Hand-over after yesterday's visit to a group of limb-fitting clinics.

They need a myoelectric below-elbow arm with an adult right hand, opened and closed by the wearer's forearm muscles. The clinics fit the arms, own them and pay for their repairs, so a technician must be able to change a worn finger on site with hand tools. They expect about 300 a year, each for one wearer.

What they ask:
- Every limb is scanned. The reference limb is 57 mm across near its end and 70 mm below the elbow, and it ends 105 mm short of the wrist. Limbs swell during the day. The wearer has one hand to put the arm on and adjust it, and wants no harness.
- Under 1 kg with battery.
- Hand no longer than 200 mm from wrist to fingertip, and no wider than 90 mm across the knuckles.
- Carries 8 kg in a hook grip. Whatever is held stays held if the battery runs flat.
- Pinches with 8 N between thumb and index finger, half closed. Open hand to fist in 1.5 s.
- Does pinch, fist, pointing, and a hook with the thumb out of the way.
- The hand turns through at least 160 degrees and stays where it is put under the carried load, in steps of 10 degrees or finer.
- 12 hours on a charge. The supply is 7.4 V, to suit the clinics' chargers, and the wearer swaps the battery.
- Sweat at the skin, and a rain shower now and then. ISO 22523 applies.
- It takes their clip-on cosmetic covers, which have 7 mm pins on the forearm and a 6 mm peg on the back of the hand.

This is a middle-priced product: cost counts, but after fit and weight.

The maker has mills, lathes, a laser cutter, several kinds of 3D printer, a small rubber press and an electronics line. Injection moulders, foundries, sheet-metal shops and makers of springs and gears are within reach.

---

**What the arm has to carry**

I start from the 8 kg. With the arm hanging, the limb holds load and arm: 8.75 kg × 9.81 = 86 N. If the wearer lifts the forearm level, 78.5 N hang about 125 mm ahead of the wrist and tilt the hand with 9.8 N m. A handle 45 mm off the forearm's axis twists it with 3.5 N m. These three loads size socket and wrist.

The limb ends 105 mm short of the wrist. Wrist and battery must share that length, and the drives go into the palm.

**How many motors fit in a palm**

One motor for all four fingers would be lightest, but a finger would get a quarter of its pull, and pointing would be impossible. Five 12 mm motors at a pitch of 14.5 mm are 70 mm wide together; near their tails the palm is only 58 mm wide. So I take four: index, middle finger, thumb, and ring and little finger together. The fourth tendon slides through its carrier, so those two fingers share one pull.

Each drive is a bought unit: a 6 V brushed motor with encoder, a 6.6:1 planetary stage, and an M3 screw of 0.5 mm lead with a bronze nut. At 4.2 mN m and 29% efficiency the nut pulls 2π × 4.2 × 6.6 × 0.29 / 0.5 = 101 N, or 127 N at the driver's current limit. At 10,300 rpm it runs at 13 mm/s. The thread climbs at only 3.4 degrees, so it locks itself and a grip needs no power. A stainless thrust bearing takes the pull. I count it a fifth weaker than its plain steel twin of 480 N, which leaves about 380 N, three times the pull at the driver's limit. The gearbox face stands 0.6 mm clear of the wall.

**Fingers that curl round things**

Rigid links would bend both joints in a fixed ratio. A tendon lets each joint close until it meets the object, so I use a 0.7 mm braided cord, with an extension spring over each joint to open it. A flexible ligament would need no pin but carries little side load. I make each joint a hinge of five nylon leaves on loose 2 mm steel pins, kept in by caps on the covers.

The cord's lever at the middle joint grows from 2.2 to 4.6 mm as it bends, and is 3.95 mm half bent. With 75% of the pull arriving there, the index finger presses with (101 × 0.75 × 3.95 − 5) / 33 = 8.9 N near its tip. Straight, it manages about 5 N. Between carrier and knuckle the finger cords bend only in ceramic eyelets; in the fingers they run over nylon lips of 3 mm radius.

In each tip the cord takes two turns round a 5.6 mm bollard. At a friction of 0.15 that leaves 127 × e^(−0.15 × 4π) = 19 N for the clamp screw.

The thumb bends by motor through 60 degrees and swings by hand through 80, with clicks at both ends and in the middle. Its cord turns back under the motor block on two bronze pulleys, round a third, and enters close to the swing's axis.

**A wrist in 22 mm**

A motor wrist would have to fit between the wrist's retainer and the battery bay, where 6.7 mm are left. A friction wrist on the 24 mm journal would need 3.5 N m / (0.3 × 12 mm) = 970 N of clamping. I choose a hand-turned wrist with a toothed lock: 51 teeth give steps of 7.1 degrees, and pressing a tab by 2 mm frees them. Seven teeth engage at about 19.4 mm radius, so 3.5 N m puts 180 N on them together. A key behind the teeth leads this into the wrist body.

The journal's bearing is only 12.3 mm long, which would make 9.8 N m a couple of 800 N. The toothed disc in front and a 33 mm retainer behind take most of it instead, at about 300 N.

**Holding a limb that swells**

Buckled straps are awkward for one hand. I put two nylon half-shells round the socket and draw them together with a lace and a ratchet dial, which one hand can turn. The socket has two sections: a far one with wrist and battery, and a near one made from the wearer's scan.

A soft near section would follow the limb by itself, but its wings must also hang the arm on the elbow. I make it in nylon and slit it like a collet. The shells close by 1.2 mm each, which takes about 4.8 mm out of the girth; four 3 mm slits offer 12. Each wing carries a pad about 6 mm proud behind the elbow's bony knob. I estimate that the pair holds 130 N without the lace.

**Making 300, no two alike**

The near socket differs for every wearer, so it must be printed. There are 33 designs in nylon, and 300 sets a year would not carry injection tools for the other 32. All are laser-sintered in PA12, which also gives the curved bores and undercut pockets without tooling. Sintered pieces scatter, so screws that lie far apart pass through coarse holes, and hinge holes in the digits are drilled afterwards. Grip pads are compression-moulded rubber, bonded on. Electrodes are turned from 316 stainless for sweat; the sensor boards lie in silicone housings, and the notch through which each lead leaves is filled with silicone sealant. Rain gets in at the joints, where plain steel would rust, so pins and screws are stainless too. The springs are wound from steel wire coated with zinc and aluminium: stainless wire would be about a tenth softer, and the knuckle spring has no pull to spare.

**Power and wiring**

A bought pack of two 18650 cells, 7.4 V and 2.6 Ah, lies in the far socket behind a sliding door. Four motors at the 0.83 A limit plus 0.15 A of electronics make 3.47 A, only 1% under the 3.5 A fuse: a lower limit for the four motors' total current, which allows for scatter and heat, has to be worked out. The grip button is also the off switch: held for 3 s, it cuts the supply without the controller. The main board is varnished against water, all but its switch and sockets; the sockets are filled with silicone grease as they are plugged.

Two battery leads and two sensor leads pass through the wrist's 11 mm bore. One lies on its axis and the other three wind loosely round it, so that turning the hand does not pull them tight. Four flat cables run from the motors round the board's front edge.

**Putting it together, and taking it apart**

Digits are pinned and sprung first. The thumb and the closed motor block go into the palm, then the fingers are pinned on, the cords are clamped, and the covers, board and knuckle plate follow. The shells are screwed round the two sockets, and the wrist to the far one. Three radial screws join hand and wrist; the leads are plugged in before the board is covered.

To change a finger, the technician takes off the knuckle plate (six screws), the finger's two covers and its neighbours' base covers, which stand in the pins' way, loosens the clamp, unhooks the knuckle's spring and pulls two short pins. A broken cord is a longer job, because the block must be opened.

**Check against the brief**

- Mass: met by budget at 750 g: hand 335, wrist 50, sockets 140, shells and dial 95, battery 100, sensors and wiring 30.
- Hand size: met, 179 mm long and about 77 mm across the knuckles.
- Fit and one-handed adjustment, no harness: provided for; comfort and hold are to be tested on wearers. Nylon is less forgiving than a soft socket. Far socket and shells are drawn round the reference limb; which other lengths and girths they take is still to be worked out.
- 8 kg hook: to be tested. With a 24 mm handle I estimate about 96 N at the index finger's nut, but 130 N at the one that ring and little finger share, against 101 rated: there the self-locking screw must hold more than its motor is rated to pull, so its static limit has to be asked of the drive's supplier.
- Grip held on a flat battery: met by the self-locking screws. The price is that a closed hand stays closed until a charged pack is in. That could trap someone's fingers, or tie the wearer to a moving door. No arm goes to a wearer before the drives have a release, tried under load, that the other hand can work without power and a carried load can't trip. This need is missed so far. The fingers can't drive the screws back, so a release has to slacken the cords or free the nuts; how it does so, and where it fits in a full palm, is still to be worked out, and the model doesn't have it.
- Pinch of 8 N: 8.9 N at the index finger and about 9 at the thumb, to be tested. Ring and little finger share a motor and press less.
- Fist in 1.5 s: 16.1 mm of cord at 13 mm/s is 1.24 s, met for an empty hand at 7.4 V. On a nearly flat battery the motors run slower; to be tested.
- Grips: all four are within the joints' ranges. A sideways push of about 6 N on the thumb's tip can click it round; if a grip does so, the detent needs a stiffer spring.
- Muscle control: two sensors lie over the forearm's extensors and flexors; whether they open and close the hand reliably must be tried on wearers.
- Wrist: met, 180 degrees in steps of 7.1. The lock's strength is to be tested.
- 12 hours: electronics take at most 1.8 Ah. The other 0.8 Ah covers about 270 closings and openings at rated current, which slows the nuts to 8 mm/s. To be tested in use.
- Battery at 7.4 V: met. To swap it, the wearer slides the door 3.3 mm against about 14 N, lifts it off and draws the pack out by its tab; whether one hand manages that is to be tested.
- Sweat: electrodes and sensor boards are protected; to be tested. Rain: missed. The board cover is open at its edges and the joints have no seals. Pins, springs, screws and thrust bearings are guarded against rust and the main board is varnished, but water still reaches the grip button's switch, the battery's contacts and the motors with their encoders. A wet switch could pass for a held button and cut the supply. Before the first delivery a way to keep water from these parts must be worked out, which the model doesn't have yet; whether the motors then survive behind open joints has to be tested on a complete arm under a spray.
- ISO 22523: to be tested.
- Cosmetic covers: provided for, with 7 mm sockets in the shells and a 6 mm hole in the knuckle plate. These are at the pins' nominal size, so the fit is to be tested.
- Finger change with hand tools: met.
- Cost: not costed; sintering and drives must be priced before release.

Two more weak spots remain. The knuckle spring gives 5.9 N mm against 5.7 from a level index finger's weight, so palm down it may stop a few degrees short of straight; it needs a stronger spring or a longer lever there. And the nylon lips will wear under the cords; a worn segment is replaced by pulling its pins. How many closings a lip lasts must be found on a running rig, and if they are too few, it needs a harder insert.

design.py (build123d, millimetres) builds the pieces and their assembly, and ends with product, the parts list, where each made piece names the folder of its shop programs. Part 1 of 4:

FILE: design.py
"""Myoelectric below-elbow arm: adult right hand with four actuators, manual wrist, laced socket, covers off."""

import functools
import math
from bisect import bisect
from itertools import accumulate
from typing import NamedTuple

from build123d import *


# Forearm, wrist and hand each have x along the arm, from the seam between wrist and hand, and z toward their back.
# Angles round the arm are counted from z toward the little finger (-y). A pair of numbers is a from and a to.

AXIS_HEIGHT = 69.1
WRIST_TEETH = 51
WRIST_STEP = 360 / WRIST_TEETH
FRAME_ROLL = 33
HAND_ROLL = 40
WRIST_ROLL = HAND_ROLL + 2 * WRIST_STEP
THUMB_SWING = 35
THUMB_BEND = 45

# Fits and fasteners
GAP = 0.3  # between printed pieces that move on each other
SEAM = 0.1  # from a joint's axis to the end face of a cover
SINK = 0.2  # a countersunk head below a curved face
PILOT = 0.8  # pilot hole of a thread-forming screw, over its diameter
COUNTERSUNK = {2: 4.48, 2.5: 5.6, 3: 6}  # head diameters; M2 and M2.5 to ISO 10642
COARSE_HOLE = {2: 2.6, 2.5: 3.1}  # ISO 273 coarse, where screws far apart join two sintered pieces
INSERT_LENGTH, SHORT_INSERT = 4, 3
LEAD_IN = 0.3
GLUE_GAP = 0.1


class Finger(NamedTuple):
    y: float
    base: int
    tip: int
    knuckle_bend: int
    middle_bend: int


class Spring(NamedTuple):
    d: float
    wire: float
    coils: int
    tension: float  # N, wound in
    reach: float  # from the joint to the far bar


# Fingers
FINGER_PITCH = 18.5
LITTLE_Y = -31
LONG_BASE, RING_BASE, LITTLE_BASE, LONG_TIP, SHORT_TIP = 42, 35, 28, 37, 33
FINGERS = {
    "index": Finger(LITTLE_Y + 3 * FINGER_PITCH, LONG_BASE, LONG_TIP, 52, 49),
    "middle": Finger(LITTLE_Y + 2 * FINGER_PITCH, LONG_BASE, LONG_TIP, 55, 47),
    "ring": Finger(LITTLE_Y + FINGER_PITCH, RING_BASE, SHORT_TIP, 52, 39),
    "little": Finger(LITTLE_Y, LITTLE_BASE, SHORT_TIP, 49, 36),
}
FINGER_RANGE = 90
KNUCKLE_ARC = 190  # the knuckles lie on an arc, which fans the fingers
KNUCKLE_X, KNUCKLE_Y, KNUCKLE_Z = 100, -1, -5.5  # the arc's foremost point
FINGER_HALF, FINGER_TOP, FINGER_BOTTOM = 8.3, 8, -7
FINGER_FULLNESS = (2.5, 2.5)
TIP_DOME, TAPER_START = 9, 7.5
TIP_SCREW_X, TIP_SCREW_TOP = 13, 7.1
BOSS_D, BOSS_UNDER_TOP = 5.6, 3
PAD_START, PAD_TOP, PAD_PROUD = 9, -2.5, 0.4
KEEL_HALF, KEEL_BOTTOM, KEEL_FROM_TIP = 3, -5.9, 7

# Finger joints: five leaves on a loose steel pin
HINGE_PIN_D, HINGE_PIN_LENGTH, KNUCKLE_PIN_LENGTH = 2, 12, 6  # a knuckle takes two short pins, which go in from between the fingers
HINGE_BORE, KNUCKLE_BORE = 2.1, 2.2  # drilled in the segments; as sintered in the palm, where no drill reaches
EYE_R, LEAF_LENGTH, LEAF_WEB_X, LEAF_PLAY = 2.5, 5.5, 2, 0.2
HUMP_HALF, INNER_LEAF_Y, OUTER_LEAF_Y = 1.5, (1.7, 4.1), (4.3, 6.1)
HUMP_R, HUMP_BOTTOM = 2.8, -1.9  # the middle leaf keeps the spring's lever at 4.5 or more
PIN_CAP_R, PIN_CAP_Y = 1.2, (6.3, 7.1)
PIN_WAY_END = OUTER_LEAF_Y[1] + KNUCKLE_PIN_LENGTH + LEAF_PLAY
SPOT_R = 2.4  # lets the countersink reach a segment's outer leaves
SPRING_Z, HORN_LEAN, HOOK_RISE, REACH_PAST_SCREW = 5, 1.5, 0.4, 4.2  # a hook is wider than its bar, and rises on it where the coil rides on the hump
FORK_R, FORK_W, FORK_SLOT, BAR_D, HOOK_ROOM = 1.2, 3.2, 1, 1.5, 1.8
TUNNEL_W, LANE_W, TUNNEL_TOP, TUNNEL_CORNER = 4.6, 4, 7.1, 1.2
TENDON_D, WAY_W, WAY_H, WAY_LIP = 0.7, 2.2, 1.4, 3  # a tendon's slot, and the radius of the lip over which it leaves a segment
KNUCKLE_FLOOR, MIDDLE_FLOOR = -4.7, -2.5  # the tendon's lever grows from 4.2 to 7.7 at the knuckle and from 2.2 to 4.6 at the middle joint. A fist takes up 16.1
# The springs are matched to these levers, so that both joints curl together: each needs a pull of about 1.2 N straight, 1.5 N half bent and 1.9 N in a fist.
# Most of their preload is wound in, and their rates are soft, so that the hooks last. The wire is coated with zinc and aluminium against rust
KNUCKLE_SPRING, RETURN_SPRING, SHORT_SPRING = Spring(3.6, 0.4, 28, 0.95, 18), Spring(3.4, 0.35, 28, 0.4, 16), Spring(3.2, 0.3, 21, 0.35, 12.5)

BOLLARD_D, BOLLARD_Z, BOLLARD_FROM_TIP, BOLLARD_PAST_SCREW = 5.6, (-1.6, 1.8), 9.5, 20
WELL_D, WELL_SLOPE = 7.8, 30
CLAMP_SCREW, CLAMP_HEAD, CLAMP_WASHER = (2, 5), (4, 1.6), (6, 0.6)  # ISO 10644 screw with a captive washer: diameters and heights
CLAMP_SEAT = BOLLARD_Z[1] + TENDON_D + CLAMP_WASHER[1]

# Thumb
THUMB_LENGTH, THUMB_HALF, THUMB_BOTTOM, THUMB_FLOOR, THUMB_KEEL_BOTTOM = 60, 9.5, -9.5, -6.3, -7.9
THUMB_RANGE, THUMB_SCREW_X = 60, 24
THUMB_ROOT_X, THUMB_ROOT_OUT, THUMB_ROOT_ANGLE = 40.5, 23, 75
THUMB_CLAMP_LENGTH, THUMB_CLAMP_SCREW_X = 15.5, 11.2
SWIVEL_Y, SWIVEL_Z, SWIVEL_R, SWIVEL_X = 23, -24, 5.5, (24, 46)
SWIVEL_RANGE, SWIVEL_PLAY = (-5, 75), 0.2
SWIVEL_MIDDLE = sum(SWIVEL_RANGE) / 2
SWIVEL_PIN_D, SWIVEL_PIN_X, SWIVEL_BORE = 3, (7.5, 52.5), 3.2  # thin, so that the tendon passes near the axis
PLUG_THREAD, PLUG_X, PLUG_HEAD, PLUG_RELIEF = (8, 1), (7, 14.5), (10.5, 2), (6.5, 1.5)  # M8 x 1; head and relief as diameter and length
PLUG_BORE, PLUG_KEY, PLUG_LEAD_IN, PLUG_TAPPED = 2.98, 3, 0.7, 9.5  # the pin is pressed into the plug, and comes out with it
SWIVEL_SLOT = (39, 43.2)
SWIVEL_BAY = [(20, -20), (20, 7), (-10, 7), (-10, 0), (-14, -4), (-14, -20)]  # the palm's room for the thumb's root, bevelled where it meets the skin: y, z from the swivel's axis
SECTOR_R, SECTOR_T, SECTOR_HALF = 10, 4.5, 50
DETENT_TEETH, DETENT_R, DETENT_LIFT, DETENT_RAMP = 9, (5, 8), 1, 13  # face teeth; a ramp spans so many degrees and slopes at 34. With the friction of teeth and keys they click at 0.5 to 0.65 N m
DETENT_STEP = 360 / DETENT_TEETH
DETENT_BACK, DETENT_KEY_W, DETENT_KEY_R = 21, 3, 9.5
DETENT_SPRING_D, DETENT_SPRING_WIRE, DETENT_SPRING_X = 6.5, 1, (PLUG_X[1], 23)

# Actuators: long 12 mm motor, one planetary stage of 6.6:1, self-locking M3 screw with a hexagon nut
MOTOR_D, MOTOR_PITCH, MOTOR_Z = 12, 14.5, -4.5
MOTOR_Y = {name: (1.5 - k) * MOTOR_PITCH for k, name in enumerate(("index", "middle", "thumb", "ring"))}
ENCODER_X, MOTOR_X, GEARBOX_X = (12, 14), (14, 42), (42, 47.5)
WAIST_X, WAIST_AF = (41, 43), 10  # two flats between motor and gearbox; a rib of the block takes their torque and leaves the motor end float
SEAT_PLAY, SEAT_LAND = 0.2, 35  # a seat is clear all round but for two lands in the lid, so many degrees from the top
SADDLE_X, SADDLE_HALF, SADDLE_FEET = (14.3, 20.3), 26.5, 10.6  # the lid's second row of seats, at the motors' tails
MOTOR_PAD_X, MOTOR_PAD, MOTOR_PAD_CORNER, MOTOR_PAD_SQUEEZE = 32, (12, 8, 3), 1, 1  # foam presses each motor up into both of its seats
MOTOR_PAD_Z = MOTOR_Z - MOTOR_D / 2 + MOTOR_PAD_SQUEEZE - MOTOR_PAD[2]
SCREW_D, SCREW_LEAD, SCREW_COLLAR_D = 3, 0.5, 6.5
BEARING_X, BEARING_D, BEARING_WASHER = (48.1, 51.6), 8, 1  # thrust ball bearing F3-8M
NUT_AF, NUT_LENGTH = 5, 4
CARRIER_LENGTH, CARRIER_W, CARRIER_Z, CARRIER_BEVEL, CARRIER_PLAY = 5, 11.2, (-4.5, 3.7), 1.5, 0.3
LEG_Y, LOOP_D, LOOP_DROP, LOOP_TILT, LOOP_BEND = 4.1, 1.4, 4.2, 60, 2.5  # the tendon is doubled through its carrier, so that it pulls on the screw's axis
STROKE = {"index": 18, "middle": 18, "thumb": 12, "ring": 18}  # the thumb's joint takes up 7.3 and its swing 2.6
BLOCK_X, BLOCK_HALF = (41.5, 75.8), 29  # its front bears on the knuckle block, which takes the tendons' pull
LID_TOP, LID_STEP_X, LID_LOW = 2.7, 49, 0.7
LID_PEG_D, LID_PEG_H, LID_PEG_SLOT = 3, 2.5, 3.9  # one peg locates the lid in a round hole, the other clocks it in a slot of this length
LEDGE_W, LEDGE_H = 1.2, 1.6
LUG_X, LUG_Y, LUG_D = 56.5, 29.8, 5.8
GREASE_HOLE_X, GREASE_HOLE_Z, GREASE_HOLE_D = 67, -2.8, 1.6
RIB_W, RIB_START, RIB_BOTTOM = 4.6, 22, -0.4
RIBBON_W, RIBBON_T, RIBBON_Z, RIBBON_TOP, RIBBON_FRONT = 7, 0.3, 3.1, 7.3, 71.4

# Tendon guides: in the palm a cord bends only in a polished ceramic eyelet, on a pulley or on the swivel's pin
EYELET_D, EYELET_LENGTH, EYELET_THROAT, EYELET_FLARE = 3.5, 3, 1.6, 2.5
EYELET_BACK, EYELET_Z, EYELET_PITCH = 7.4, -4.3, 25  # a knuckle's eyelet, from the joint's axis
BORE_D, THUMB_BORE_D = 2.4, 3  # straight, and open at both ends
PULLEY_D, PULLEY_W, PULLEY_R, PULLEY_GROOVE_R, PULLEY_BORE, PULLEY_PLAY = 9, 2.8, 4, 1.1, 2.55, 0.25  # PULLEY_R: to the middle of the cord
AXLE_D, AXLE_BORE, AXLE_FLOAT, RETURN_AXLE, CORNER_AXLE = 2.5, 2.7, 0.2, 14, (-5.8, 4.2)
RETURN_X, RETURN_Z, CORNER_Z = 74.5, MOTOR_Z - PULLEY_R, -15.6  # two pulleys turn the thumb's tendon back under the block, and a third turns it to the swivel

# Palm and knuckle plate
WRIST_R = 27.5
COLLAR_END, COLLAR_ROUND = 11.5, 2.5
FLOOR_Z = -11.5
PALM_ROWS = [(8, -23, 23, -24), (20, -30, 28, -26.5), (35, -33.5, 32, -26), (57, -36, 35, -25), (78, -37.5, 36.5, -24.5), (101, -38, 35, -22.5)]
PALM_FULLNESS = [2.2, 2.8, 3.2, 3.4, 3.4, 3.4]
THENAR_ROWS = [(PLUG_X[0], 16.5, 29.5, -30.5, -17.5), (14, 12.5, 32.5, -33.5, -14), (19, 11, 34, -35, -12.5), (25, 11, 34, -35, -12.5), (34, 12, 31, -32, -13),
               (46, 14, 30, -30, -13), (62, 14, 28, -25, -14)]
PALM_PAD_X, PALM_PAD_TOP, PALM_PAD_T, PALM_PAD_CORNER = (20, 88), -16.5, 2, (64, 9)
POCKET, POCKET_Z = [(39.5, -24), (70, -24), (70, -1.5), (52, -4.5), (46, -6.3), (39.5, -6.3)], -20  # the thumb's tendon runs back through it
BLOCK_STOP = (3, 6, 2)  # length, width and height of the post behind the block, which takes the pull on the thumb's pulleys
LOOM_D, LOOM_Z = 9, (7, 14)
FACET_Y, FACET_Z, FACET_X = (6, 21), (11, 23), 11.8
KNUCKLE_START, KNUCKLE_HALF = BLOCK_X[1], 38.3
RAMP, RAMP_HALF = [(79.5, -1.8), (88, KNUCKLE_Z)], 28.8  # roofs the tendons' eyelets and bores behind the knuckles: x, z
PLATE_START, PLATE_TOP, PLATE_ROUND, PLATE_CORNER, PLATE_TAPER = 71.8, 4, (9, 8), (81.5, 27), 7
PLATE_BLEND = 1.5
PLATE_SCREW_X, PLATE_SCREWS_Y = 86, [LITTLE_Y + 4 + k * FINGER_PITCH for k in range(4)]
PLATE_BOLT_X, PLATE_BOLTS_Y, PLATE_HOLE_Y, PLATE_HOLE_D = 79, (2, 17), -13, 6
PLATE_NOTCH_W = 5  # under the plate, the hole and the two large screws' pockets are open toward the block
PLATE_SCREW_SEAT, PLATE_BOLT_SEAT = -2.5, 1.6  # tops of their bosses

# Board, its cover and the grip button
BOARD_X, BOARD_HALF, BOARD_Z, BOARD_T = (28, 68.3), 30, 3.6, 1
BOARD_TOP = BOARD_Z + BOARD_T
BOARD_SCREW_X, BOARD_HOLE, BOARD_CORNER = 65.5, 2.2, 2.5
FLEX_SOCKET_X, FLEX_SOCKET_SIZE, FLEX_SLOT_Z, FLEX_SLOT_DEPTH = 62.5, (5.3, 11.2, 1.9), 1.1, 2.5  # mouths of the flat-cable sockets; length, width, height
LOOM_SOCKET_X, LOOM_SOCKET_Y = 29, {"battery": -7.8, "upper": 1.2, "lower": 8.2}
POWER_SOCKET, SENSOR_SOCKET, PLUG_GRIP = (6.1, 6.8, 2), (4.3, 5, 2.9), 2  # Molex Pico-Lock 2-way and JST SH 3-way
USB_X = 36
VIBRATOR_D, VIBRATOR_T, VIBRATOR_AT, VIBRATOR_PADS = 8, 2.7, (34, 24), (34, 17.6)
HOOD_ROWS = [(26.5, 28, 17.6), (40, 29, 18.2), (52, 28, 16.4), (58, 27, 14), (63, 27, 11.8), (69, 27, 11.2)]  # x, half width, top
HOOD_OUTLINE = [(26.5, 24), (40, 22), (52, 19.5), (63, 17.3), (69, 17)]
HOOD_WALL, HOOD_FULLNESS, HOOD_SEAT_Z, HOOD_POST_D = 1.3, 2.2, 11, 4
FOOT_START, FOOT_HALF, HOOD_NOTCH = 18.5, 24.5, 11.5
HOOD_STEP, HOOD_STEP_DEPTH = 1.2, 0.8
BUTTON_X, BUTTON_SEAT, BUTTON_TOP, BUTTON_TRAVEL = 51, 13.2, 20.3, 0.3
BEZEL_D, RING_D, RING_BORE, RING_BOTTOM = 24.4, 22, 19.6, 15
LAMP_X, LAMP_Y, PIPE_FOOT_Z, PIPE_HALF = 51.3, 10.2, 5.7, (1.5, 5)  # a light pipe stands 0.6 over each lamp, and widens into the ring
EAR_Y, EAR_D, EAR_TOP, EAR_BOSS_BOTTOM = 15, 4.4, 14.6, 9.4
SWITCH_W, SWITCH_BODY_H, SWITCH_H, SWITCH_STEM_D = 6, 3.5, 7, 3.5
BUTTON_SCREW_HEAD, BUTTON_SETTING = 1.66, 0.6  # a screw under the cap is set, so far either way, until its head touches the switch

# Wrist
WRIST_LENGTH, WRIST_SPIGOT_R, WRIST_WEB = 15, 24, (-8.2, -5)
WRIST_SCREW_X, WRIST_SCREWS = -11.8, [22.5 + 45 * k for k in range(8)]
JOURNAL_R, JOURNAL_END, HUB_R, WIRE_R = 12, -17.5, 16.5, 5.5
GEAR_R, GEAR_ROOT_R, TOOTH_TIP, TOOTH_ROOT, TOOTH_PLAY = 20, 18.6, 0.33, 0.6, 0.1  # widths as shares of the pitch
SPIGOT_R, SPIGOT_LENGTH, SPIGOT_BORE_R, SPIGOT_FLOOR = 22, 7.8, 16, 2.5
HAND_SCREW_X, HAND_SCREWS, HAND_KEYS, KEY_W, KEY_DEPTH = 3.7, (53, 173, 293), (113, 233), 5, 2.5
RETAINER_T, RETAINER_CIRCLE, RETAINER_SCREWS = 4.5, 8.7, (45, 135, 225, 315)  # retainer and thrust ring carry the hand's tilting moment
STOP_LENGTH, STOP_R, STOP_HALF, WRIST_RANGE = 2.5, 16, 12, 90
TAB_W, TAB_TOP, TAB_ROUND, TAB_X, TAB_HEAD_X = 17, 39.5, 4, (-4.7, -0.5), (0.5, 4.8)
TAB_TRAVEL, YOKE_W, YOKE_TEETH, YOKE_PLAY = 2, 2.6, 7, 0.2
YOKE_KEY_W, YOKE_KEY_TOP = 17, -17.5  # a key behind the lock's teeth slides in a slot of the web, and leads the hand's torque into it
YOKE_KEY_X = (WRIST_WEB[0] + GAP, WRIST_WEB[1] - YOKE_PLAY)
TAB_SPRING_D, TAB_SPRING_WIRE, TAB_SPRING_Z, TAB_SPRING_X, TAB_PEG = 2.8, 0.35, (21.8, 28.3), -3.3, 1.4

# Frames: outline and bore as x, radius
FRAME_START, FRAME_END, FRAME_WALL = -15.2, -171, 2.5
FRAME_OUTLINE = [(FRAME_START, 27.6), (-102, 32.9), (-112, 35.6), (-125, 36.5), (-129, 34.9), (-134, 36.3), (-150, 39.4), (FRAME_END, 41.3)]
FRAME_BORE = [(FRAME_START, 25.1), (-102, 30.4), (-128, 32), (-150, 36.8), (FRAME_END, 38.8)]
FRAME_GAP = 3.4
FRAME_EDGE = {"upper": [(-103, FRAME_GAP / 2), (-104, 3), (-112, 3), (-113, FRAME_GAP / 2), (-123, FRAME_GAP / 2), (-134, 7), (-166, 11.5), (-169, 22), (FRAME_END, 42)],
              "lower": [(-123, FRAME_GAP / 2), (-134, 11), (-165, 19), (FRAME_END, 28), (FRAME_END, 42)]}
FRAME_SCREW_X, FRAME_SCREWS = -20, (-63.5, -16.5, 16.5, 63.5)
COVER_PIN_D, COVER_PINS = 7, {"upper": [(-20, 39), (-113, 47)], "lower": [(-20, 39), (-110, 73)]}
VENT_LENGTH, VENT_W, VENT_PAIR, VENT_PITCH, VENT_ROW, VENT_START = 3.8, 2.4, 4.4, 13.45, 8.3, -28.2
PART_VENT_X, PART_VENT = -26.6, (2.8, 1.2)  # where the solid band at the wrist cuts a pair short
VENT_PATCHES = {  # for each row, counted from the middle out: the stretches that are pierced
    "upper": [[(-61, -29), (-107, -90)], [(-60, -29), (-112, -94)], [(-61, -29), (-112, -95), (-146, -138)], [(-67, -29), (-112, -104), (-156, -143)], [(-68, -29), (-160, -139)],
              [(-86, -29), (-156, -144)], [(-93, -29), (-166, -150)], [(-99, -29)], [(-106, -29)], [(-112, -29)]],
    "lower": [[], [], [], [(-106, -29), (-156, -143)], [(-106, -29), (-160, -139)], [(-106, -29), (-156, -139)], [(-106, -29)], [(-102, -29)], [(-102, -29)], [(-106, -29)]],
}
SIDE_VENT_X, SIDE_VENT_ANGLE, SIDE_VENT = -142, 70, (5.5, 3.2)
BEAD_X, BEAD_R = (-117, -113.4), 32.9
BEAD_KEYS_Y = (6, 14)  # two keys in each frame's groove lie in notches of the bead, and take the arm's twist
LACE_D, LACE_BORE, LACE_X, LACE_R, LACE_POCKET = 0.8, 2.4, -121.5, 33.9, 24  # the pocket's width is in degrees
LACE_WINDOW, LACE_WINDOW_STEP = 6, 20  # the tunnel is cleared of powder, and threaded, through windows inside the frame
LACE_GUIDE_D, LACE_BEND = 2, 5  # a curved groove leads the lace from its pocket into the tunnel
LACE_GUIDE = [(-130, 10, 32.5), (LACE_X - 0.7, 11.5, LACE_R), (LACE_X, 22, LACE_R)]  # x, angle, radius: both ends run out flat
DIAL_X, DIAL_R, DIAL_TILT = -155.5, 43.4, 5
DIAL_D, DIAL_H, DIAL_BASE_D, DIAL_BASE_H, DIAL_FACE_D = 26.5, 6.7, 22, 4, 21
DIAL_GRIPS, DIAL_GRIP_R, DIAL_GRIP_DEPTH = 6, 14, 0.8
DIAL_BOSS_D, DIAL_BOSS_H, DIAL_PORT_X = (36, 25), 9, 7

# Socket
SOCKET_PLAY, SOCKET_WALL, SOCKET_SPLIT = 0.1, 2.8, -113
SQUEEZE = 1.2
RING_END, RING_BORE_R, SOCKET_SCREW = -24, 17, (3, 10)
CUP_X, CUP_FLAT_R = (-102.5, -105), 15
FLUTES, FLUTE_D, FLUTE_DEPTH, SOCKET_VENT_D = 20, 5, 1.6, 2.5
SOCKET_ROLL = 2
THUMB_UP = SOCKET_ROLL + 90  # the hand's roll in the middle of the wrist's range, which runs from palm down to palm up
FLARE = [(-182, 39), (-196, 37.8), (-212, 37.6), (-232, 37.6)]
TRIM = [(-183, 38), (-183, 35), (-182, 27), (-180, 16), (-184, 7.5), (-196, 5.2), (-214, 4), (-223, 1), (-226, -5), (-220, -11), (-208, -17), (-195, -23), (-188, -30), (-185, -35), (-184, -38)]  # side view of the mouth: x, z
LIP_D, ELBOW_HALF = 5.6, 50
NEAR_BORE, NEAR_BORE_BLEND = [(-130, 28.5), (-170, 34.8), (-240, 35.6)], 80  # the limb's form
CONDYLE_PAD_AT, CONDYLE_PAD_TILT = (-210, -37.5, -6), 4  # in each wing a pad stands 6 proud, behind the elbow's bony knob; on wings of 30 N/mm the two hold about 130 N
CONDYLE_PAD = [(9, 0), (5, 6), (0, 8.3), (-8, 6.5), (-15, 2.5), (-17, 0)]  # x, radius: steep where it holds, gentle toward the mouth
SLIT_W, SLIT_END, SLIT_FLUTES = 3, -162, (-18, 166)  # four slits under the frames let the lace close the nylon socket
SWELL = [(-175, 8), (-179, -3), (-189, -9), (-202, -9), (-215, -6)]  # rib along each wing: x, z
NEAR_FLUTE_X, NEAR_FLUTES = (-130, -150, -170), (18, 36, 54, 72, 148, 166)
NEAR_VENTS = [(-177, 107), (-188, 114), (-181, 124), (-149, 124), (-143, 127), (-152, 134)]  # x, angle
DROP_VENT_X, DROP_VENT_ANGLE, DROP_VENT_D, DROP_VENT_TAIL = -156, 126, 3.4, 5.5
FLUTE_VENTS_X, VENTED_FLUTES, NEAR_VENT_DEPTH = (-140, -160), (18, 36, 54, 148, 166), 9
RIDGE_X, RIDGE_W, RIDGE_H = (-108, -26), 2, 0.8

# Battery, inside the far end of the forearm
PACK_X, PACK_W, PACK_H = (-101, -32), 19, 37.6
BAY_WALL, BAY_END = 1.4, (-30.7, -28.7)
CONTACT_Z, CONTACT_D, CONTACT_FLANGE, CONTACT_TAIL = (5, 0), 3, (4, 0.5), -27.5
SLEEVE_END, SLEEVE_WALL = -24.5, 0.3
PULL_TAB = (12, 0.4, 5)
PACK_KEY_X, PACK_KEY_H = (-60, -57), 1.2  # a rib on one side lets the pack in one way only
DOOR_X, DOOR_HALF, DOOR_NOTCH_D, DOOR_SLIDE = (-109.5, -30), 12, 12, 3.3  # it slides toward the hand to open
HOOKS_X, HOOK_LENGTH, HOOK_T, HOOK_REACH, HOOK_Z = (-93, -49), 3, 2.4, 1.4, (17.5, 19.5)
DOOR_LEG_X, DOOR_LEG_W, DOOR_LEG_T, DOOR_LEG_END, DOOR_BARB, DOOR_BARB_H = -74, 10, 1.2, 14.8, 0.7, 2.2

# Muscle sensors
SENSOR_X, SENSOR_R, SENSOR_ANGLE, SENSOR_TILT = -150, 36.2, 50, 9  # over extensors and flexors, in line with the wings; the electrodes stand 1.6 proud of the socket
SENSOR_L, SENSOR_W, SENSOR_DEPTH, SENSOR_WALL = 39, 16.4, 3.4, 1.2
SENSOR_BOARD_L, SENSOR_BOARD_T, SENSOR_POCKET_L = 28.4, 0.8, 26
SENSOR_SCREW_X, SENSOR_HEAD_Z, SENSOR_LEAD_Y, SENSOR_PADS_X = 16, 1.9, 4.6, 11
SEAL_SQUEEZE = 0.2  # of the housing: under each electrode's head, round its neck, and round the cover
ELECTRODES_X, ELECTRODE_D, ELECTRODE_HEAD, ELECTRODE_NECK, ELECTRODE_STUD = (-8.5, 0, 8.5), 6, 1, 3.5, 2.8
ELECTRODE_NECK_LENGTH = SENSOR_WALL - SEAL_SQUEEZE
ELECTRODE_THREAD, ELECTRODE_RELIEF, ELECTRODE_RELIEF_D, ELECTRODE_BREAK = (2, 0.4), 0.9, 1.4, (0.3, 0.4)  # M2; chamfers of stud and head
STRAP_X, STRAP_W, STRAP_T = 4.25, 2, 0.6
LEAD_D, LEAD_ANGLE, LEAD_GROOVE = 1.3, 2 * 360 / FLUTES, 2.4  # each lead lies in a groove of the near socket and a flute of the far one
SLACK_X, SLACK_TURN, SLACK_PITCH = -14.5, 255, 22  # the leads wind loosely round the wrist's axis, and unwind as the palm turns up
LOOM_ENTRY_Z, LOOM_GATHER = 5.5, 0.8  # where they enter the palm, drawn together to this share of their spread
LEAD_WINDOW_X, LEAD_WINDOW_W = (-28.5, -23.5), 5.6  # lets a lead's plug into the forearm
LEAD_SLOT_X, LEAD_SLOT_R = -44, 21.5  # from here to the window a lead sinks in a slot, cut through the wall down to this radius

SUBTRACT, INTERSECT = Mode.SUBTRACT, Mode.INTERSECT
FAR = 120
FOOTING = 0.5  # a boss begins so far inside the face that it stands on


def sin(degrees):
    return math.sin(math.radians(degrees))


def cos(degrees):
    return math.cos(math.radians(degrees))


def both(half):
    return -half, half


def radius_at(line, x):
    """The radius of an outline of (x, radius) points at x."""
    (x0, r0), (x1, r1) = next((pair for pair in zip(line, line[1:]) if x >= pair[1][0]), line[-2:])
    return r0 + (r1 - r0) * (x - x0) / (x1 - x0)


def radial(x, angle, r):
    """A place on the arm's circumference, with z pointing outward."""
    return Rot(angle, 0, 0) * Pos(x, 0, r)


def meridian(angle=0):
    """The sketch plane through the arm's axis at that angle: x along the arm, y the radius."""
    return Plane(origin=(0, 0, 0), x_dir=(1, 0, 0), z_dir=(0, -cos(angle), -sin(angle)))


def slab(x, y, z, mode=Mode.ADD):
    """A box between limits."""
    add(Solid.make_box(x[1] - x[0], y[1] - y[0], z[1] - z[0], Plane(origin=(x[0], y[0], z[0]))), mode=mode)


def rod(d, z, mode=Mode.ADD):
    """A cylinder along z, between limits."""
    add(Solid.make_cylinder(d / 2, z[1] - z[0], Plane(origin=(0, 0, z[0]))), mode=mode)


def shaft(d, x, mode=Mode.ADD):
    """A cylinder along x, between limits."""
    add(Solid.make_cylinder(d / 2, x[1] - x[0], Plane(origin=(x[0], 0, 0), z_dir=(1, 0, 0))), mode=mode)


def roller(r, y, mode=Mode.ADD):
    """A cylinder along y, between limits."""
    add(Solid.make_cylinder(r, y[1] - y[0], Plane(origin=(0, y[0], 0), z_dir=(0, 1, 0))), mode=mode)


def rounded_path(points, radius):
    with BuildLine(mode=Mode.PRIVATE) as path:
        FilletPolyline(*points, radius=radius)
    return path.wire()


def bore(d, path):
    """A round hole along a path."""
    add(Solid.sweep(Face(Wire.make_circle(d / 2, Plane(origin=path @ 0, z_dir=path % 0))), path), mode=SUBTRACT)


def turned(profile, angles=(0, 360), mode=Mode.ADD):
    """A profile of (x, radius) points, revolved about x."""
    with BuildSketch(meridian(angles[0])) as sketch:
        Polygon(*profile, align=None)
    add(Solid.revolve(sketch.sketch.face(), angles[1] - angles[0], Axis.X), mode=mode)


def across(profile, half, mode=Mode.ADD):
    """A profile of (x, z) points, extruded to both sides along y."""
    with BuildSketch(Plane.XZ.offset(half)) as sketch:
        Polygon(*profile, align=None)
    add(Solid.extrude(sketch.sketch.face(), (0, 2 * half, 0)), mode=mode)


def lead_in(d, x, size=LEAD_IN):
    """Chamfers the mouth of a bore that begins at x and runs along +x."""
    turned([(x, 0), (x, d / 2 + size), (x + size, d / 2), (x + size, 0)], mode=SUBTRACT)


def countersink(d, depth, coarse=False):
    """Clearance hole and seat of a countersunk screw whose head lies at the origin."""
    CounterSinkHole(COARSE_HOLE[d] / 2 if coarse else 0.55 * d, COUNTERSUNK[d] / 2, depth, 90)


def insert_hole(d, depth, length=INSERT_LENGTH):
    """Seat of a heat-set insert whose face lies at the origin, and room for the screw's tip."""
    rod(d + 1, (-length, 0), SUBTRACT)
    rod(1.1 * d, (-depth, 0), SUBTRACT)


def section(x, y0, y1, z0, z1, n, mid, side):
    """The outline across x. n: 2 an ellipse, 3 full, 6 nearly square, above and below the widest line at mid."""
    y, half, edges = (y0 + y1) / 2, (y1 - y0) / 2, []
    for high, power in zip((z1 - mid, z0 - mid), n):
        turns = [k * math.pi / 400 for k in range(401)]
        rise = [abs(math.sin(t)) ** (2 / power) if 0 < k < 400 else 0 for k, t in enumerate(turns)]
        fine = [Vector(x, y + half * math.copysign(abs(math.cos(t)) ** (2 / power), math.cos(t)), mid + high * r) for t, r in zip(turns, rise)]
        run = [0, *accumulate((b - a).length for a, b in zip(fine, fine[1:]))]
        spots = [(bisect(run, s := run[-1] * k / 12) - 1, s) for k in range(1, 12)]
        points = [fine[0], *(fine[i] + (fine[i + 1] - fine[i]) * ((s - run[i]) / (run[i + 1] - run[i])) for i, s in spots), fine[-1]]
        ways = [Vector(0, 0, way * high).normalized() * (run[-1] / 12) for way in (1, -1)]
        edges.append(Edge.make_spline(points, ways, parameters=list(range(13)), scale=False))
    return Wire([edges[side < 0], Edge.make_line((x, y0, mid), (x, y1, mid))] if side else edges)


def domed(row, depth):
    """Rows that close a body's end with a dome."""
    x, y0, y1, z0, z1, n, mid = row
    y = (y0 + y1) / 2
    return [(x - depth * (1 - math.sqrt(1 - f * f)), y + (y0 - y) * f, y + (y1 - y) * f, mid + (z0 - mid) * f, mid + (z1 - mid) * f, n, mid)
            for f in (1, 0.99, 0.97, 0.93, 0.87, 0.8, 0.7, 0.6, 0.5, 0.4, 0.3, 0.2, 0.12)]


def even(rows, count):
    """Rows at even steps, on curves that pass through the given ones and never overshoot them."""
    flat = [(*r[:5], *r[5], r[6]) for r in rows]
    steps = [math.hypot(b[0] - a[0], max(abs(v - u) for u, v in zip(a[1:5], b[1:5]))) for a, b in zip(flat, flat[1:])]
    rates = [[(v - u) / h for u, v in zip(a, b)] for a, b, h in zip(flat, flat[1:], steps)]
    slopes = [rates[0], *([2 * p * q / (p + q) if p * q > 0 else 0 for p, q in zip(a, b)] for a, b in zip(rates, rates[1:])), rates[-1]]
    out = []
    for i in range(count):
        s, k = i * sum(steps) / (count - 1), 0
        while k < len(steps) - 1 and s > steps[k]:
            s, k = s - steps[k], k + 1
        t, h = s / steps[k], steps[k]
        r = [(1 + 2 * t) * (1 - t) ** 2 * a + t * (1 - t) ** 2 * h * p + t * t * (3 - 2 * t) * b + t * t * (t - 1) * h * q for a, b, p, q in zip(flat[k], flat[k + 1], slopes[k], slopes[k + 1])]
        out.append((*r[:5], (r[5], r[6]), r[7]))
    return out


def body(rows, side=0, dome=0, grow=0):
    """A smooth solid along x through rows (x, y0, y1, z0, z1, n, mid). side: only what lies above (1) or below (-1) mid."""
    rows = [(x, y0 - grow, y1 + grow, z0 - grow, z1 + grow, n, mid) for x, y0, y1, z0, z1, n, mid in rows]
    if dome:
        rows = rows[:-1] + domed((rows[-1][0] + grow, *rows[-1][1:]), dome)
    return Solid.make_loft([section(*r, side) for r in even(rows, 20 if dome else 2 * len(rows))])


# ---------------------------------------------------------------- fingers and thumb
# A segment's origin lies on its joint's axis, in the seam between body and cover; x runs toward the fingertip, z to the back.
# Each half of a joint is drawn from that axis, with x running into its own piece.

def digit_rows(*rows):
    return [(x, -half, half, bottom, top, FINGER_FULLNESS, 0) for x, half, bottom, top in rows]


def base_rows(length):
    return digit_rows((SEAM, FINGER_HALF, FINGER_BOTTOM, FINGER_TOP), (length / 2, FINGER_HALF, FINGER_BOTTOM, FINGER_TOP + 0.2), (length - SEAM, FINGER_HALF - 0.2, FINGER_BOTTOM, FINGER_TOP))


def tip_rows(length):
    return digit_rows((SEAM, FINGER_HALF - 0.2, FINGER_BOTTOM, FINGER_TOP), (TAPER_START, FINGER_HALF - 0.3, FINGER_BOTTOM, FINGER_TOP),
                      (TIP_SCREW_X, FINGER_HALF - 0.4, FINGER_BOTTOM, TIP_SCREW_TOP), (length, FINGER_HALF - 0.9, FINGER_BOTTOM, FINGER_TOP - 2))


def thumb_rows():
    return digit_rows((SEAM, THUMB_HALF, THUMB_BOTTOM, FINGER_TOP), (THUMB_SCREW_X, THUMB_HALF - 0.5, THUMB_BOTTOM, FINGER_TOP),
                      (THUMB_SCREW_X + 10, THUMB_HALF, THUMB_BOTTOM - 0.5, FINGER_TOP + 0.5), (THUMB_LENGTH, THUMB_HALF - 1, THUMB_BOTTOM, FINGER_TOP - 2.5))


def thumb_root_rows():
    """The root points back from the thumb's joint to the swivel's axis."""
    return digit_rows((SEAM, THUMB_HALF, THUMB_BOTTOM, FINGER_TOP), (TAPER_START, THUMB_HALF - 0.5, THUMB_BOTTOM, FINGER_TOP),
                      (THUMB_CLAMP_LENGTH, SWIVEL_R + 1, THUMB_BOTTOM, FINGER_TOP), (THUMB_ROOT_OUT + 1, SWIVEL_R - 1, THUMB_BOTTOM, FINGER_TOP))


def middle_spring(length):
    return SHORT_SPRING if length == LITTLE_BASE else RETURN_SPRING


def base_screw_x(length):
    return min(length / 2 - 2, length - middle_spring(length).reach - REACH_PAST_SCREW)


def bollard_x(length, screw_x):
    return min(length - BOLLARD_FROM_TIP, screw_x + BOLLARD_PAST_SCREW)


def far_end(length):
    """The joint at a base segment's far end, facing back."""
    return Location((length, 0, 0), (0, 0, 180))


def joint_bevel(travel):
    """Takes half of a joint's travel off the palm side of a segment."""
    depth = -THUMB_BOTTOM + 1
    across([(-1, 0), (GAP, 0), (GAP + depth * math.tan(math.radians(travel / 2)), -depth), (-1, -depth)], THUMB_HALF + 1, SUBTRACT)


def sides(y, play=0):
    """A stretch of y, widened by play, and its mirror image."""
    return (-y[1] - play, play - y[0]), (y[0] - play, y[1] + play)


def lip_x(floor, travel):
    """Where a tendon's slot begins to fall toward the joint's bevel."""
    return GAP + (WAY_LIP - floor) * math.tan(math.radians(travel / 2))


def tendon_mouth(floor, travel):
    x = lip_x(floor, travel)
    with BuildSketch(Plane.XZ.offset(WAY_W / 2)) as mouth:
        Polygon((0, floor - WAY_LIP), (x, floor - WAY_LIP), (x, floor + WAY_H), (0, floor + WAY_H), align=None)
        with Locations((x, floor - WAY_LIP)):
            Circle(WAY_LIP, mode=SUBTRACT)
    add(Solid.extrude(mouth.sketch.face(), (0, WAY_W, 0)), mode=SUBTRACT)


def spring_fork(outline):
    """Two cheeks and, at x = 0, the bar between them over which a spring's open hook drops."""
    with BuildPart(mode=Mode.PRIVATE) as fork:
        with BuildSketch(Plane.XZ):
            Polygon(*outline, align=None)
            with Locations((0, SPRING_Z)):
                Circle(FORK_R)
        extrude(amount=FORK_W / 2, both=True)
    add(fork.part)
    slab(both(HOOK_ROOM), both(FORK_SLOT / 2), (SPRING_Z - HOOK_ROOM, TUNNEL_TOP), SUBTRACT)
    with Locations((0, 0, SPRING_Z)):
        roller(BAR_D / 2, both(FORK_SLOT / 2))


def far_fork():
    spring_fork([(-FORK_R, -FOOTING), (FORK_R, -FOOTING), (FORK_R, SPRING_Z), (-FORK_R, SPRING_Z)])


def leaves(own, other):
    """A pair of leaves on their web, with room for the other half's pair and a way in for the pin."""
    slab((LEAF_WEB_X, LEAF_LENGTH), both(OUTER_LEAF_Y[1]), (-FOOTING, EYE_R))
    for y in sides(own):
        roller(EYE_R, y)
        slab((0, LEAF_WEB_X), y, (-FOOTING, EYE_R))
    for y in sides(other, LEAF_PLAY):
        roller(EYE_R + LEAF_PLAY, y, SUBTRACT)
    for y in sides((OUTER_LEAF_Y[1], PIN_WAY_END)):
        roller(PIN_CAP_R + LEAF_PLAY, y, SUBTRACT)


def hump_half(bore_d):
    """The two outer leaves, and the middle one, over which the spring bends."""
    leaves(OUTER_LEAF_Y, INNER_LEAF_Y)
    with BuildSketch(Plane.XZ.offset(HUMP_HALF)) as hump:
        Circle(HUMP_R)
        with Locations((0, HUMP_BOTTOM)):
            Rectangle(2 * HUMP_R, HUMP_R, align=(Align.CENTER, Align.MAX), mode=SUBTRACT)
        Rectangle(LEAF_LENGTH, EYE_R, align=Align.MIN)
    add(Solid.extrude(hump.sketch.face(), (0, 2 * HUMP_HALF, 0)))
    roller(bore_d / 2, both(OUTER_LEAF_Y[1]), SUBTRACT)


def drilled_hump_half():
    hump_half(HINGE_BORE)
    for y in sides((OUTER_LEAF_Y[1], PIN_WAY_END)):
        roller(SPOT_R, y, SUBTRACT)


def horn_half():
    """The two inner leaves, and between them the horn, which leans over the joint with the spring's near bar."""
    leaves(INNER_LEAF_Y, OUTER_LEAF_Y)
    web, back, top = HORN_LEAN + LEAF_WEB_X, HORN_LEAN + LEAF_LENGTH, SPRING_Z + FORK_R
    with Locations((-HORN_LEAN, 0, 0)):
        spring_fork([(0, SPRING_Z - FORK_R), (HOOK_ROOM, SPRING_Z - FORK_R - GAP), (web, EYE_R - FOOTING), (back, EYE_R - FOOTING), (back, SPRING_Z - 1), (web + 1, top), (0, top)])
    roller(HUMP_R + LEAF_PLAY, both(INNER_LEAF_Y[0]), SUBTRACT)
    roller(HINGE_BORE / 2, both(OUTER_LEAF_Y[1]), SUBTRACT)


def tunnel(x, width):
    with BuildSketch(Plane.YZ.offset(x[0])) as arch:
        RectangleRounded(width, 2 * TUNNEL_TOP, TUNNEL_CORNER)
    add(Solid.extrude(arch.sketch.face(), (x[1] - x[0], 0, 0)), mode=SUBTRACT)


def leaf_room():
    slab((-1, LEAF_LENGTH + GAP), both(PIN_CAP_Y[0]), (-1, EYE_R + LEAF_PLAY), SUBTRACT)
    tunnel((-1, LEAF_LENGTH + GAP), TUNNEL_W)


def horn_room():
    """In a cover: pockets for leaves and horn, and the two caps that keep the pin in."""
    leaf_room()
    for y in sides(PIN_CAP_Y):
        roller(PIN_CAP_R, y)


def hump_room(cap_room=PIN_CAP_Y[1] + LEAF_PLAY):
    """In a cover: pockets for the leaves, and for the other cover's caps."""
    leaf_room()
    roller(PIN_CAP_R + LEAF_PLAY, both(cap_room), SUBTRACT)


def spring_lane(spring):
    """In a cover: the way of a spring's coil, with room for its far fork and hook."""
    tunnel((1, spring.reach + FORK_R + GAP), LANE_W)


def screw_boss(x, top=FINGER_TOP):
    with Locations((x, 0, top - BOSS_UNDER_TOP)):
        rod(BOSS_D, (BOSS_UNDER_TOP - top - FOOTING, 0))
        insert_hole(2, INSERT_LENGTH)


def screw_seat(x, top=FINGER_TOP):
    with Locations((x, 0, 0)):
        rod(BOSS_D + GAP, (-1, top - BOSS_UNDER_TOP), SUBTRACT)
    with Locations((x, 0, top - SINK)):
        countersink(2, FINGER_TOP)


def keel(x, bottom, mode=Mode.ADD):
    """The rib under a segment that holds the tendon's slot and keys the grip pad."""
    slab(x, both(KEEL_HALF), (bottom, PAD_TOP), mode)


def pad_room(x, mode):
    slab(x, both(THUMB_HALF + 2), (THUMB_BOTTOM - 3, PAD_TOP), mode)


def base_pad_x(length):
    return PAD_START, length - PAD_START


def make_base_body(length):
    pad = base_pad_x(length)
    near, far = lip_x(KNUCKLE_FLOOR, FINGER_RANGE), length - lip_x(MIDDLE_FLOOR, FINGER_RANGE)
    with BuildPart() as part:
        add(body(base_rows(length), side=-1))
        pad_room(pad, SUBTRACT)
        keel(pad, KEEL_BOTTOM)
        with Locations(Location(), far_end(length)):
            joint_bevel(FINGER_RANGE)
        tendon_mouth(KNUCKLE_FLOOR, FINGER_RANGE)
        horn_half()
        screw_boss(base_screw_x(length))
        with Locations(far_end(length)):
            tendon_mouth(MIDDLE_FLOOR, FINGER_RANGE)
            drilled_hump_half()
            with Locations((middle_spring(length).reach, 0, 0)):
                far_fork()
        across([(near, KNUCKLE_FLOOR), (far, MIDDLE_FLOOR), (far, MIDDLE_FLOOR + WAY_H), (near, KNUCKLE_FLOOR + WAY_H)], WAY_W / 2, SUBTRACT)
    return part.part


def make_base_cover(length):
    with BuildPart() as part:
        add(body(base_rows(length), side=1))
        horn_room()
        with Locations(far_end(length)):
            hump_room()
            spring_lane(middle_spring(length))
        screw_seat(base_screw_x(length))
    return part.part


def pad_skin(rows, dome=0):
    return body(rows, side=-1, dome=dome, grow=PAD_PROUD / 2)


def make_base_pad(length):
    with BuildPart() as part:
        add(pad_skin(base_rows(length)))
        pad_room(base_pad_x(length), INTERSECT)
        keel((0, length), KEEL_BOTTOM, SUBTRACT)
    return part.part


def end_pad_x(length):
    return PAD_START, length + 1


def end_keel_x(length):
    return PAD_START, length - KEEL_FROM_TIP


def end_blank(rows, screw_x, screw_top, floor, travel, keel_bottom):
    """The lower half of a digit's last segment: beyond the cover's screw the tendon rises into the well round its bollard."""
    length = rows[-1][0]
    x, foot = bollard_x(length, screw_x), screw_x + BOSS_D / 2 + GAP
    crest = foot + (BOLLARD_Z[0] - floor) / math.tan(math.radians(WELL_SLOPE))
    with BuildPart() as part:
        add(body(rows, side=-1, dome=TIP_DOME))
        pad_room(end_pad_x(length), SUBTRACT)
        keel(end_keel_x(length), keel_bottom)
        joint_bevel(travel)
        screw_boss(screw_x, screw_top)
        tendon_mouth(floor, travel)
        slab((lip_x(floor, travel), foot), both(WAY_W / 2), (floor, floor + WAY_H), SUBTRACT)
        with BuildPart(mode=SUBTRACT):
            with BuildSketch():
                Polygon((foot, -WAY_W / 2), (x - 1, GAP - WELL_D / 2), (x - 1, WELL_D / 2 - GAP), (foot, WAY_W / 2), align=None)
                with Locations((x, 0)):
                    Circle(WELL_D / 2)
            extrude(amount=floor)
            across([(foot, floor), (crest, BOLLARD_Z[0]), (length, BOLLARD_Z[0]), (length, floor)], WELL_D, SUBTRACT)
        with Locations((x, 0, 0)):
            rod(BOLLARD_D, BOLLARD_Z)
        fillet(part.edges(Select.LAST).group_by(Axis.Z)[-1], 0.4)
        with Locations((x, 0, BOLLARD_Z[1])):
            insert_hole(2, INSERT_LENGTH + 0.4)
    return part.part


def end_cover_blank(rows, screw_x, screw_top):
    with BuildPart() as part:
        add(body(rows, side=1, dome=TIP_DOME))
        screw_seat(screw_x, screw_top)
        with Locations((bollard_x(rows[-1][0], screw_x), 0, 0)):
            rod(WELL_D, (0, CLAMP_SEAT + GAP), SUBTRACT)
            rod(CLAMP_HEAD[0] + 2 * GAP, (0, CLAMP_SEAT + CLAMP_HEAD[1] + GAP), SUBTRACT)
    return part.part


def end_pad(rows, keel_bottom):
    with BuildPart() as part:
        add(pad_skin(rows, TIP_DOME))
        pad_room(end_pad_x(rows[-1][0]), INTERSECT)
        keel(end_keel_x(rows[-1][0]), keel_bottom, SUBTRACT)
    return part.part

def make_tip_body(length):
    with BuildPart() as part:
        add(end_blank(tip_rows(length), TIP_SCREW_X, TIP_SCREW_TOP, MIDDLE_FLOOR, FINGER_RANGE, KEEL_BOTTOM))
        horn_half()
    return part.part


def make_tip_cover(length):
    with BuildPart() as part:
        add(end_cover_blank(tip_rows(length), TIP_SCREW_X, TIP_SCREW_TOP))
        horn_room()
    return part.part


def make_tip_pad(length):
    return end_pad(tip_rows(length), KEEL_BOTTOM)


def make_thumb_body():
    with BuildPart() as part:
        add(end_blank(thumb_rows(), THUMB_SCREW_X, FINGER_TOP, THUMB_FLOOR, THUMB_RANGE, THUMB_KEEL_BOTTOM))
        drilled_hump_half()
        with Locations((KNUCKLE_SPRING.reach, 0, 0)):
            far_fork()
    return part.part


def make_thumb_cover():
    with BuildPart() as part:
        add(end_cover_blank(thumb_rows(), THUMB_SCREW_X, FINGER_TOP))
        hump_room()
        spring_lane(KNUCKLE_SPRING)
    return part.part


def make_thumb_pad():
    return end_pad(thumb_rows(), THUMB_KEEL_BOTTOM)


HORN = Pos(-HORN_LEAN, 0, SPRING_Z + HOOK_RISE)


def spring_span(spring, bend):
    """Between the wire's middles in a spring's hooks, at a bend of its joint."""
    bars = (Rot(0, bend, 0) * HORN).position - Vector(-spring.reach, 0, SPRING_Z)
    return round(bars.length + BAR_D + spring.wire, 1)


FITTED = {spring: spring_span(spring, bend) for spring, bend in (  # one length for all copies of a spring
    (KNUCKLE_SPRING, FINGERS["index"].knuckle_bend), (RETURN_SPRING, FINGERS["middle"].middle_bend), (SHORT_SPRING, FINGERS["little"].middle_bend))}


def make_spring(d, wire, length):
    with BuildPart() as part:
        rod(d, (0, length))
        rod(d - 2 * wire, (0, length), SUBTRACT)
    return part.part


def make_return_spring(spring):
    return make_spring(spring.d, spring.wire, FITTED[spring])


def make_tendon_screw():
    with BuildPart() as part:
        add(make_pan_screw(*CLAMP_SCREW, *CLAMP_HEAD, 0.24))
        rod(CLAMP_WASHER[0], (-CLAMP_WASHER[1], 0))
    return part.part


THUMB_ROOT = Pos(THUMB_ROOT_X, 0, -THUMB_ROOT_OUT) * Rot(0, THUMB_ROOT_ANGLE, 0) * Rot(180, 0, 0)  # the thumb's joint, on the swivel
BACKWARD = Rot(0, 0, 180)


def face_teeth(tip_x, way, first):
    """Cuts the gaps between face teeth whose tips lie at tip_x; way: toward their roots."""
    depth, mouth = DETENT_LIFT + SWIVEL_PLAY, (DETENT_STEP + 2 * DETENT_RAMP) / 4
    corners = [(tip_x + way * x, side * math.tan(math.radians(mouth - DETENT_RAMP * x / DETENT_LIFT))) for x, side in ((-0.1, -1), (depth, -1), (depth, 1), (-0.1, 1))]
    gap = Solid.make_loft([Wire.make_polygon([(x, r * y, r) for x, y in corners]) for r in (DETENT_R[0] - GAP, DETENT_R[1] + 0.1)], ruled=True)
    with Locations(*[Rot(first + k * DETENT_STEP, 0, 0) for k in range(DETENT_TEETH)]):
        add(gap, mode=SUBTRACT)


def make_thumb_swivel():
    """Turns about x on a dowel; the thumb stands out toward -z. Its rear face is toothed for the detent."""
    sector_x, roots = (SWIVEL_X[0], SWIVEL_X[0] + SECTOR_T), SWIVEL_X[0] + DETENT_LIFT + SWIVEL_PLAY
    with BuildPart() as part:
        with Locations(THUMB_ROOT * BACKWARD):
            add(body(thumb_root_rows()))
            slab((-1, THUMB_CLAMP_LENGTH), both(THUMB_HALF + 1), (0, FINGER_TOP + 1), SUBTRACT)
            joint_bevel(THUMB_RANGE)
        turned([(SWIVEL_X[1], 0), (SWIVEL_X[1], SWIVEL_R + 3), (FAR, SWIVEL_R + 3), (FAR, 0)], mode=SUBTRACT)
        shaft(2 * SWIVEL_R, SWIVEL_X)
        shaft(2 * DETENT_R[1], sector_x)
        face_teeth(SWIVEL_X[0], 1, 0)
        shaft(2 * DETENT_R[0], (SWIVEL_X[0], roots), SUBTRACT)
        turned([(roots, 0), (roots, DETENT_R[1] + GAP), (sector_x[0], DETENT_R[1] + GAP), (sector_x[0], SECTOR_R), (sector_x[1], SECTOR_R), (sector_x[1], 0)],
               (180 - SECTOR_HALF, 180 + SECTOR_HALF))
        with Locations(THUMB_ROOT * BACKWARD):
            tendon_mouth(THUMB_FLOOR, THUMB_RANGE)
            horn_half()
            screw_boss(THUMB_CLAMP_SCREW_X)
            slab((lip_x(THUMB_FLOOR, THUMB_RANGE), THUMB_CLAMP_LENGTH + 2), both(WAY_W / 2), (THUMB_FLOOR, THUMB_FLOOR + WAY_H), SUBTRACT)
        shaft(SWIVEL_BORE, SWIVEL_X, SUBTRACT)
        lead_in(SWIVEL_BORE, roots)
        with BuildSketch(Plane.YZ.offset(SWIVEL_SLOT[0])):  # the tendon's way round the dowel
            Polygon((-7, 0.5), (-7, 7), (2.8, 7), (2.8, -1), (1.4, -9), (-1.4, -9), (-1.4, 0.5), align=None)
        extrude(amount=SWIVEL_SLOT[1] - SWIVEL_SLOT[0], mode=SUBTRACT)
    return part.part


def detent_keys(x, play=0, mode=Mode.ADD):
    with Locations(Rot(SWIVEL_MIDDLE, 0, 0)):
        slab(x, both(DETENT_KEY_W / 2 + play), both(DETENT_KEY_R + play), mode)


def make_detent_ring():
    """Slides in the palm on two keys; a spring presses its teeth into the swivel's."""
    tips = SWIVEL_X[0] + DETENT_LIFT
    with BuildPart() as part:
        shaft(2 * DETENT_R[1], (DETENT_BACK, tips))
        chamfer(part.edges().group_by(Axis.X)[0], 0.3)
        face_teeth(tips, -1, SWIVEL_MIDDLE + DETENT_STEP / 2)
        turned([(SWIVEL_X[0] - SWIVEL_PLAY, 0), (SWIVEL_X[0] - SWIVEL_PLAY, DETENT_R[0] - 0.2), (tips, DETENT_R[0] - 0.2), (tips, 0)])
        detent_keys((DETENT_BACK, SWIVEL_X[0] - SWIVEL_PLAY))
        shaft(DETENT_SPRING_D + 2 * SWIVEL_PLAY, (DETENT_BACK, DETENT_SPRING_X[1]), SUBTRACT)
        shaft(SWIVEL_PIN_D + 2 * SWIVEL_PLAY, (DETENT_BACK, tips), SUBTRACT)
        lead_in(DETENT_SPRING_D + 2 * SWIVEL_PLAY, DETENT_BACK)
        lead_in(SWIVEL_PIN_D + 2 * SWIVEL_PLAY, DETENT_SPRING_X[1])
    return part.part


def make_swivel_plug():
    """Carries the swivel's pin, and loads the detent's spring as it is screwed home."""
    (shoulder, nose), r = PLUG_X, PLUG_THREAD[0] / 2
    back, neck = shoulder - PLUG_HEAD[1], shoulder + PLUG_RELIEF[1]
    with BuildPart() as part:
        shaft(PLUG_HEAD[0], (back, shoulder))
        chamfer(part.edges().group_by(Axis.X)[0], LEAD_IN)
        shaft(PLUG_RELIEF[0], (shoulder, neck))
        shaft(2 * r, (neck, nose))
        chamfer(part.edges().group_by(Axis.X)[-1], PLUG_LEAD_IN)
        shaft(PLUG_BORE, (back, nose), SUBTRACT)
        with Locations(Rot(30, 0, 0)):
            hexagon(PLUG_KEY, (back, SWIVEL_PIN_X[0]), SUBTRACT)
    return part.part


def make_thumb_clamp():
    with BuildPart() as part:
        add(body(thumb_root_rows(), side=1))
        slab((THUMB_CLAMP_LENGTH - GAP, FAR), both(FAR), both(FAR), SUBTRACT)
        horn_room()
        screw_seat(THUMB_CLAMP_SCREW_X)
    return part.part


# ---------------------------------------------------------------- palm

def knuckle(finger):
    """The knuckle of a straight finger, in the hand."""
    fan = math.degrees(math.asin((finger.y - KNUCKLE_Y) / KNUCKLE_ARC))
    return Pos(KNUCKLE_X - KNUCKLE_ARC * (1 - cos(fan)), finger.y, KNUCKLE_Z) * Rot(0, 0, fan)


def knuckle_seats():
    return [knuckle(finger) * BACKWARD for finger in FINGERS.values()]


def spring_lanes():
    """The knuckles' springs lie along the hand, between the plate's screws."""
    return [Pos(knuckle(finger).position) * BACKWARD for finger in FINGERS.values()]


def knuckle_front(profile):
    """Cuts away what lies ahead of a profile of (x, z) points, given from the knuckles' arc."""
    centre = (KNUCKLE_X - KNUCKLE_ARC, KNUCKLE_Y, KNUCKLE_Z)
    with BuildSketch(Plane(origin=centre, x_dir=(cos(20), -sin(20), 0), z_dir=(-sin(20), -cos(20), 0))) as sketch:
        Polygon(*[(KNUCKLE_ARC + x, z) for x, z in [*profile, (20, profile[-1][1]), (20, profile[0][1])]], align=None)
    add(Solid.revolve(sketch.sketch.face(), 40, Axis(centre, (0, 0, 1))), mode=SUBTRACT)


def thumb_side(x):
    """The knuckle block narrows toward the index finger."""
    return KNUCKLE_HALF - (x - PLATE_BOLT_X) * math.tan(math.radians(PLATE_TAPER))


def knuckle_outline(grow=0):
    """Plan of the knuckle block and its plate."""
    (corner_x, corner_y), front = PLATE_CORNER, KNUCKLE_X + 2
    with BuildSketch() as plan:
        Polygon((PLATE_START, -corner_y), (corner_x, -KNUCKLE_HALF - grow), (front, -KNUCKLE_HALF - grow), (front, thumb_side(front) + grow),
                (PLATE_BOLT_X, KNUCKLE_HALF + grow), (PLATE_START, corner_y + 6), align=None)
    return plan.sketch.face()


def block_room():
    slab((PLATE_START - 1, KNUCKLE_START), (-FAR, BLOCK_HALF + LEDGE_W + GAP), (FLOOR_Z, LID_LOW + GAP), SUBTRACT)


def ramp(play=0, mode=Mode.ADD):
    across([(KNUCKLE_START - play, FLOOR_Z), (KNUCKLE_START - play, RAMP[0][1] + play), *[(x + play, z + play) for x, z in RAMP], (RAMP[-1][0] + play, FLOOR_Z)], RAMP_HALF + play, mode)


# Each leg of a tendon: its actuator, its side of the carrier, its digit, and its place across that digit's slot
LEGS = [*[(name, side, name, side * TENDON_D / 2) for name in ("index", "middle", "thumb") for side in (1, -1)], ("ring", 1, "ring", 0), ("ring", -1, "little", 0)]
FINGER_LEGS = [leg for leg in LEGS if leg[0] != "thumb"]


def block_eyelet(motor, side):
    """The throat of the eyelet in which a leg enters the palm; x runs along the cord."""
    return Pos(KNUCKLE_START + GLUE_GAP + EYELET_LENGTH / 2, MOTOR_Y[motor] + side * LEG_Y, MOTOR_Z)


def knuckle_eyelet(digit):
    return knuckle(FINGERS[digit]) * Pos(-EYELET_BACK, 0, EYELET_Z) * Rot(0, EYELET_PITCH, 0)


EYELETS = [*[block_eyelet(motor, side) * BACKWARD for motor, side, *_ in FINGER_LEGS], *map(knuckle_eyelet, FINGERS)]  # x points out of each seat
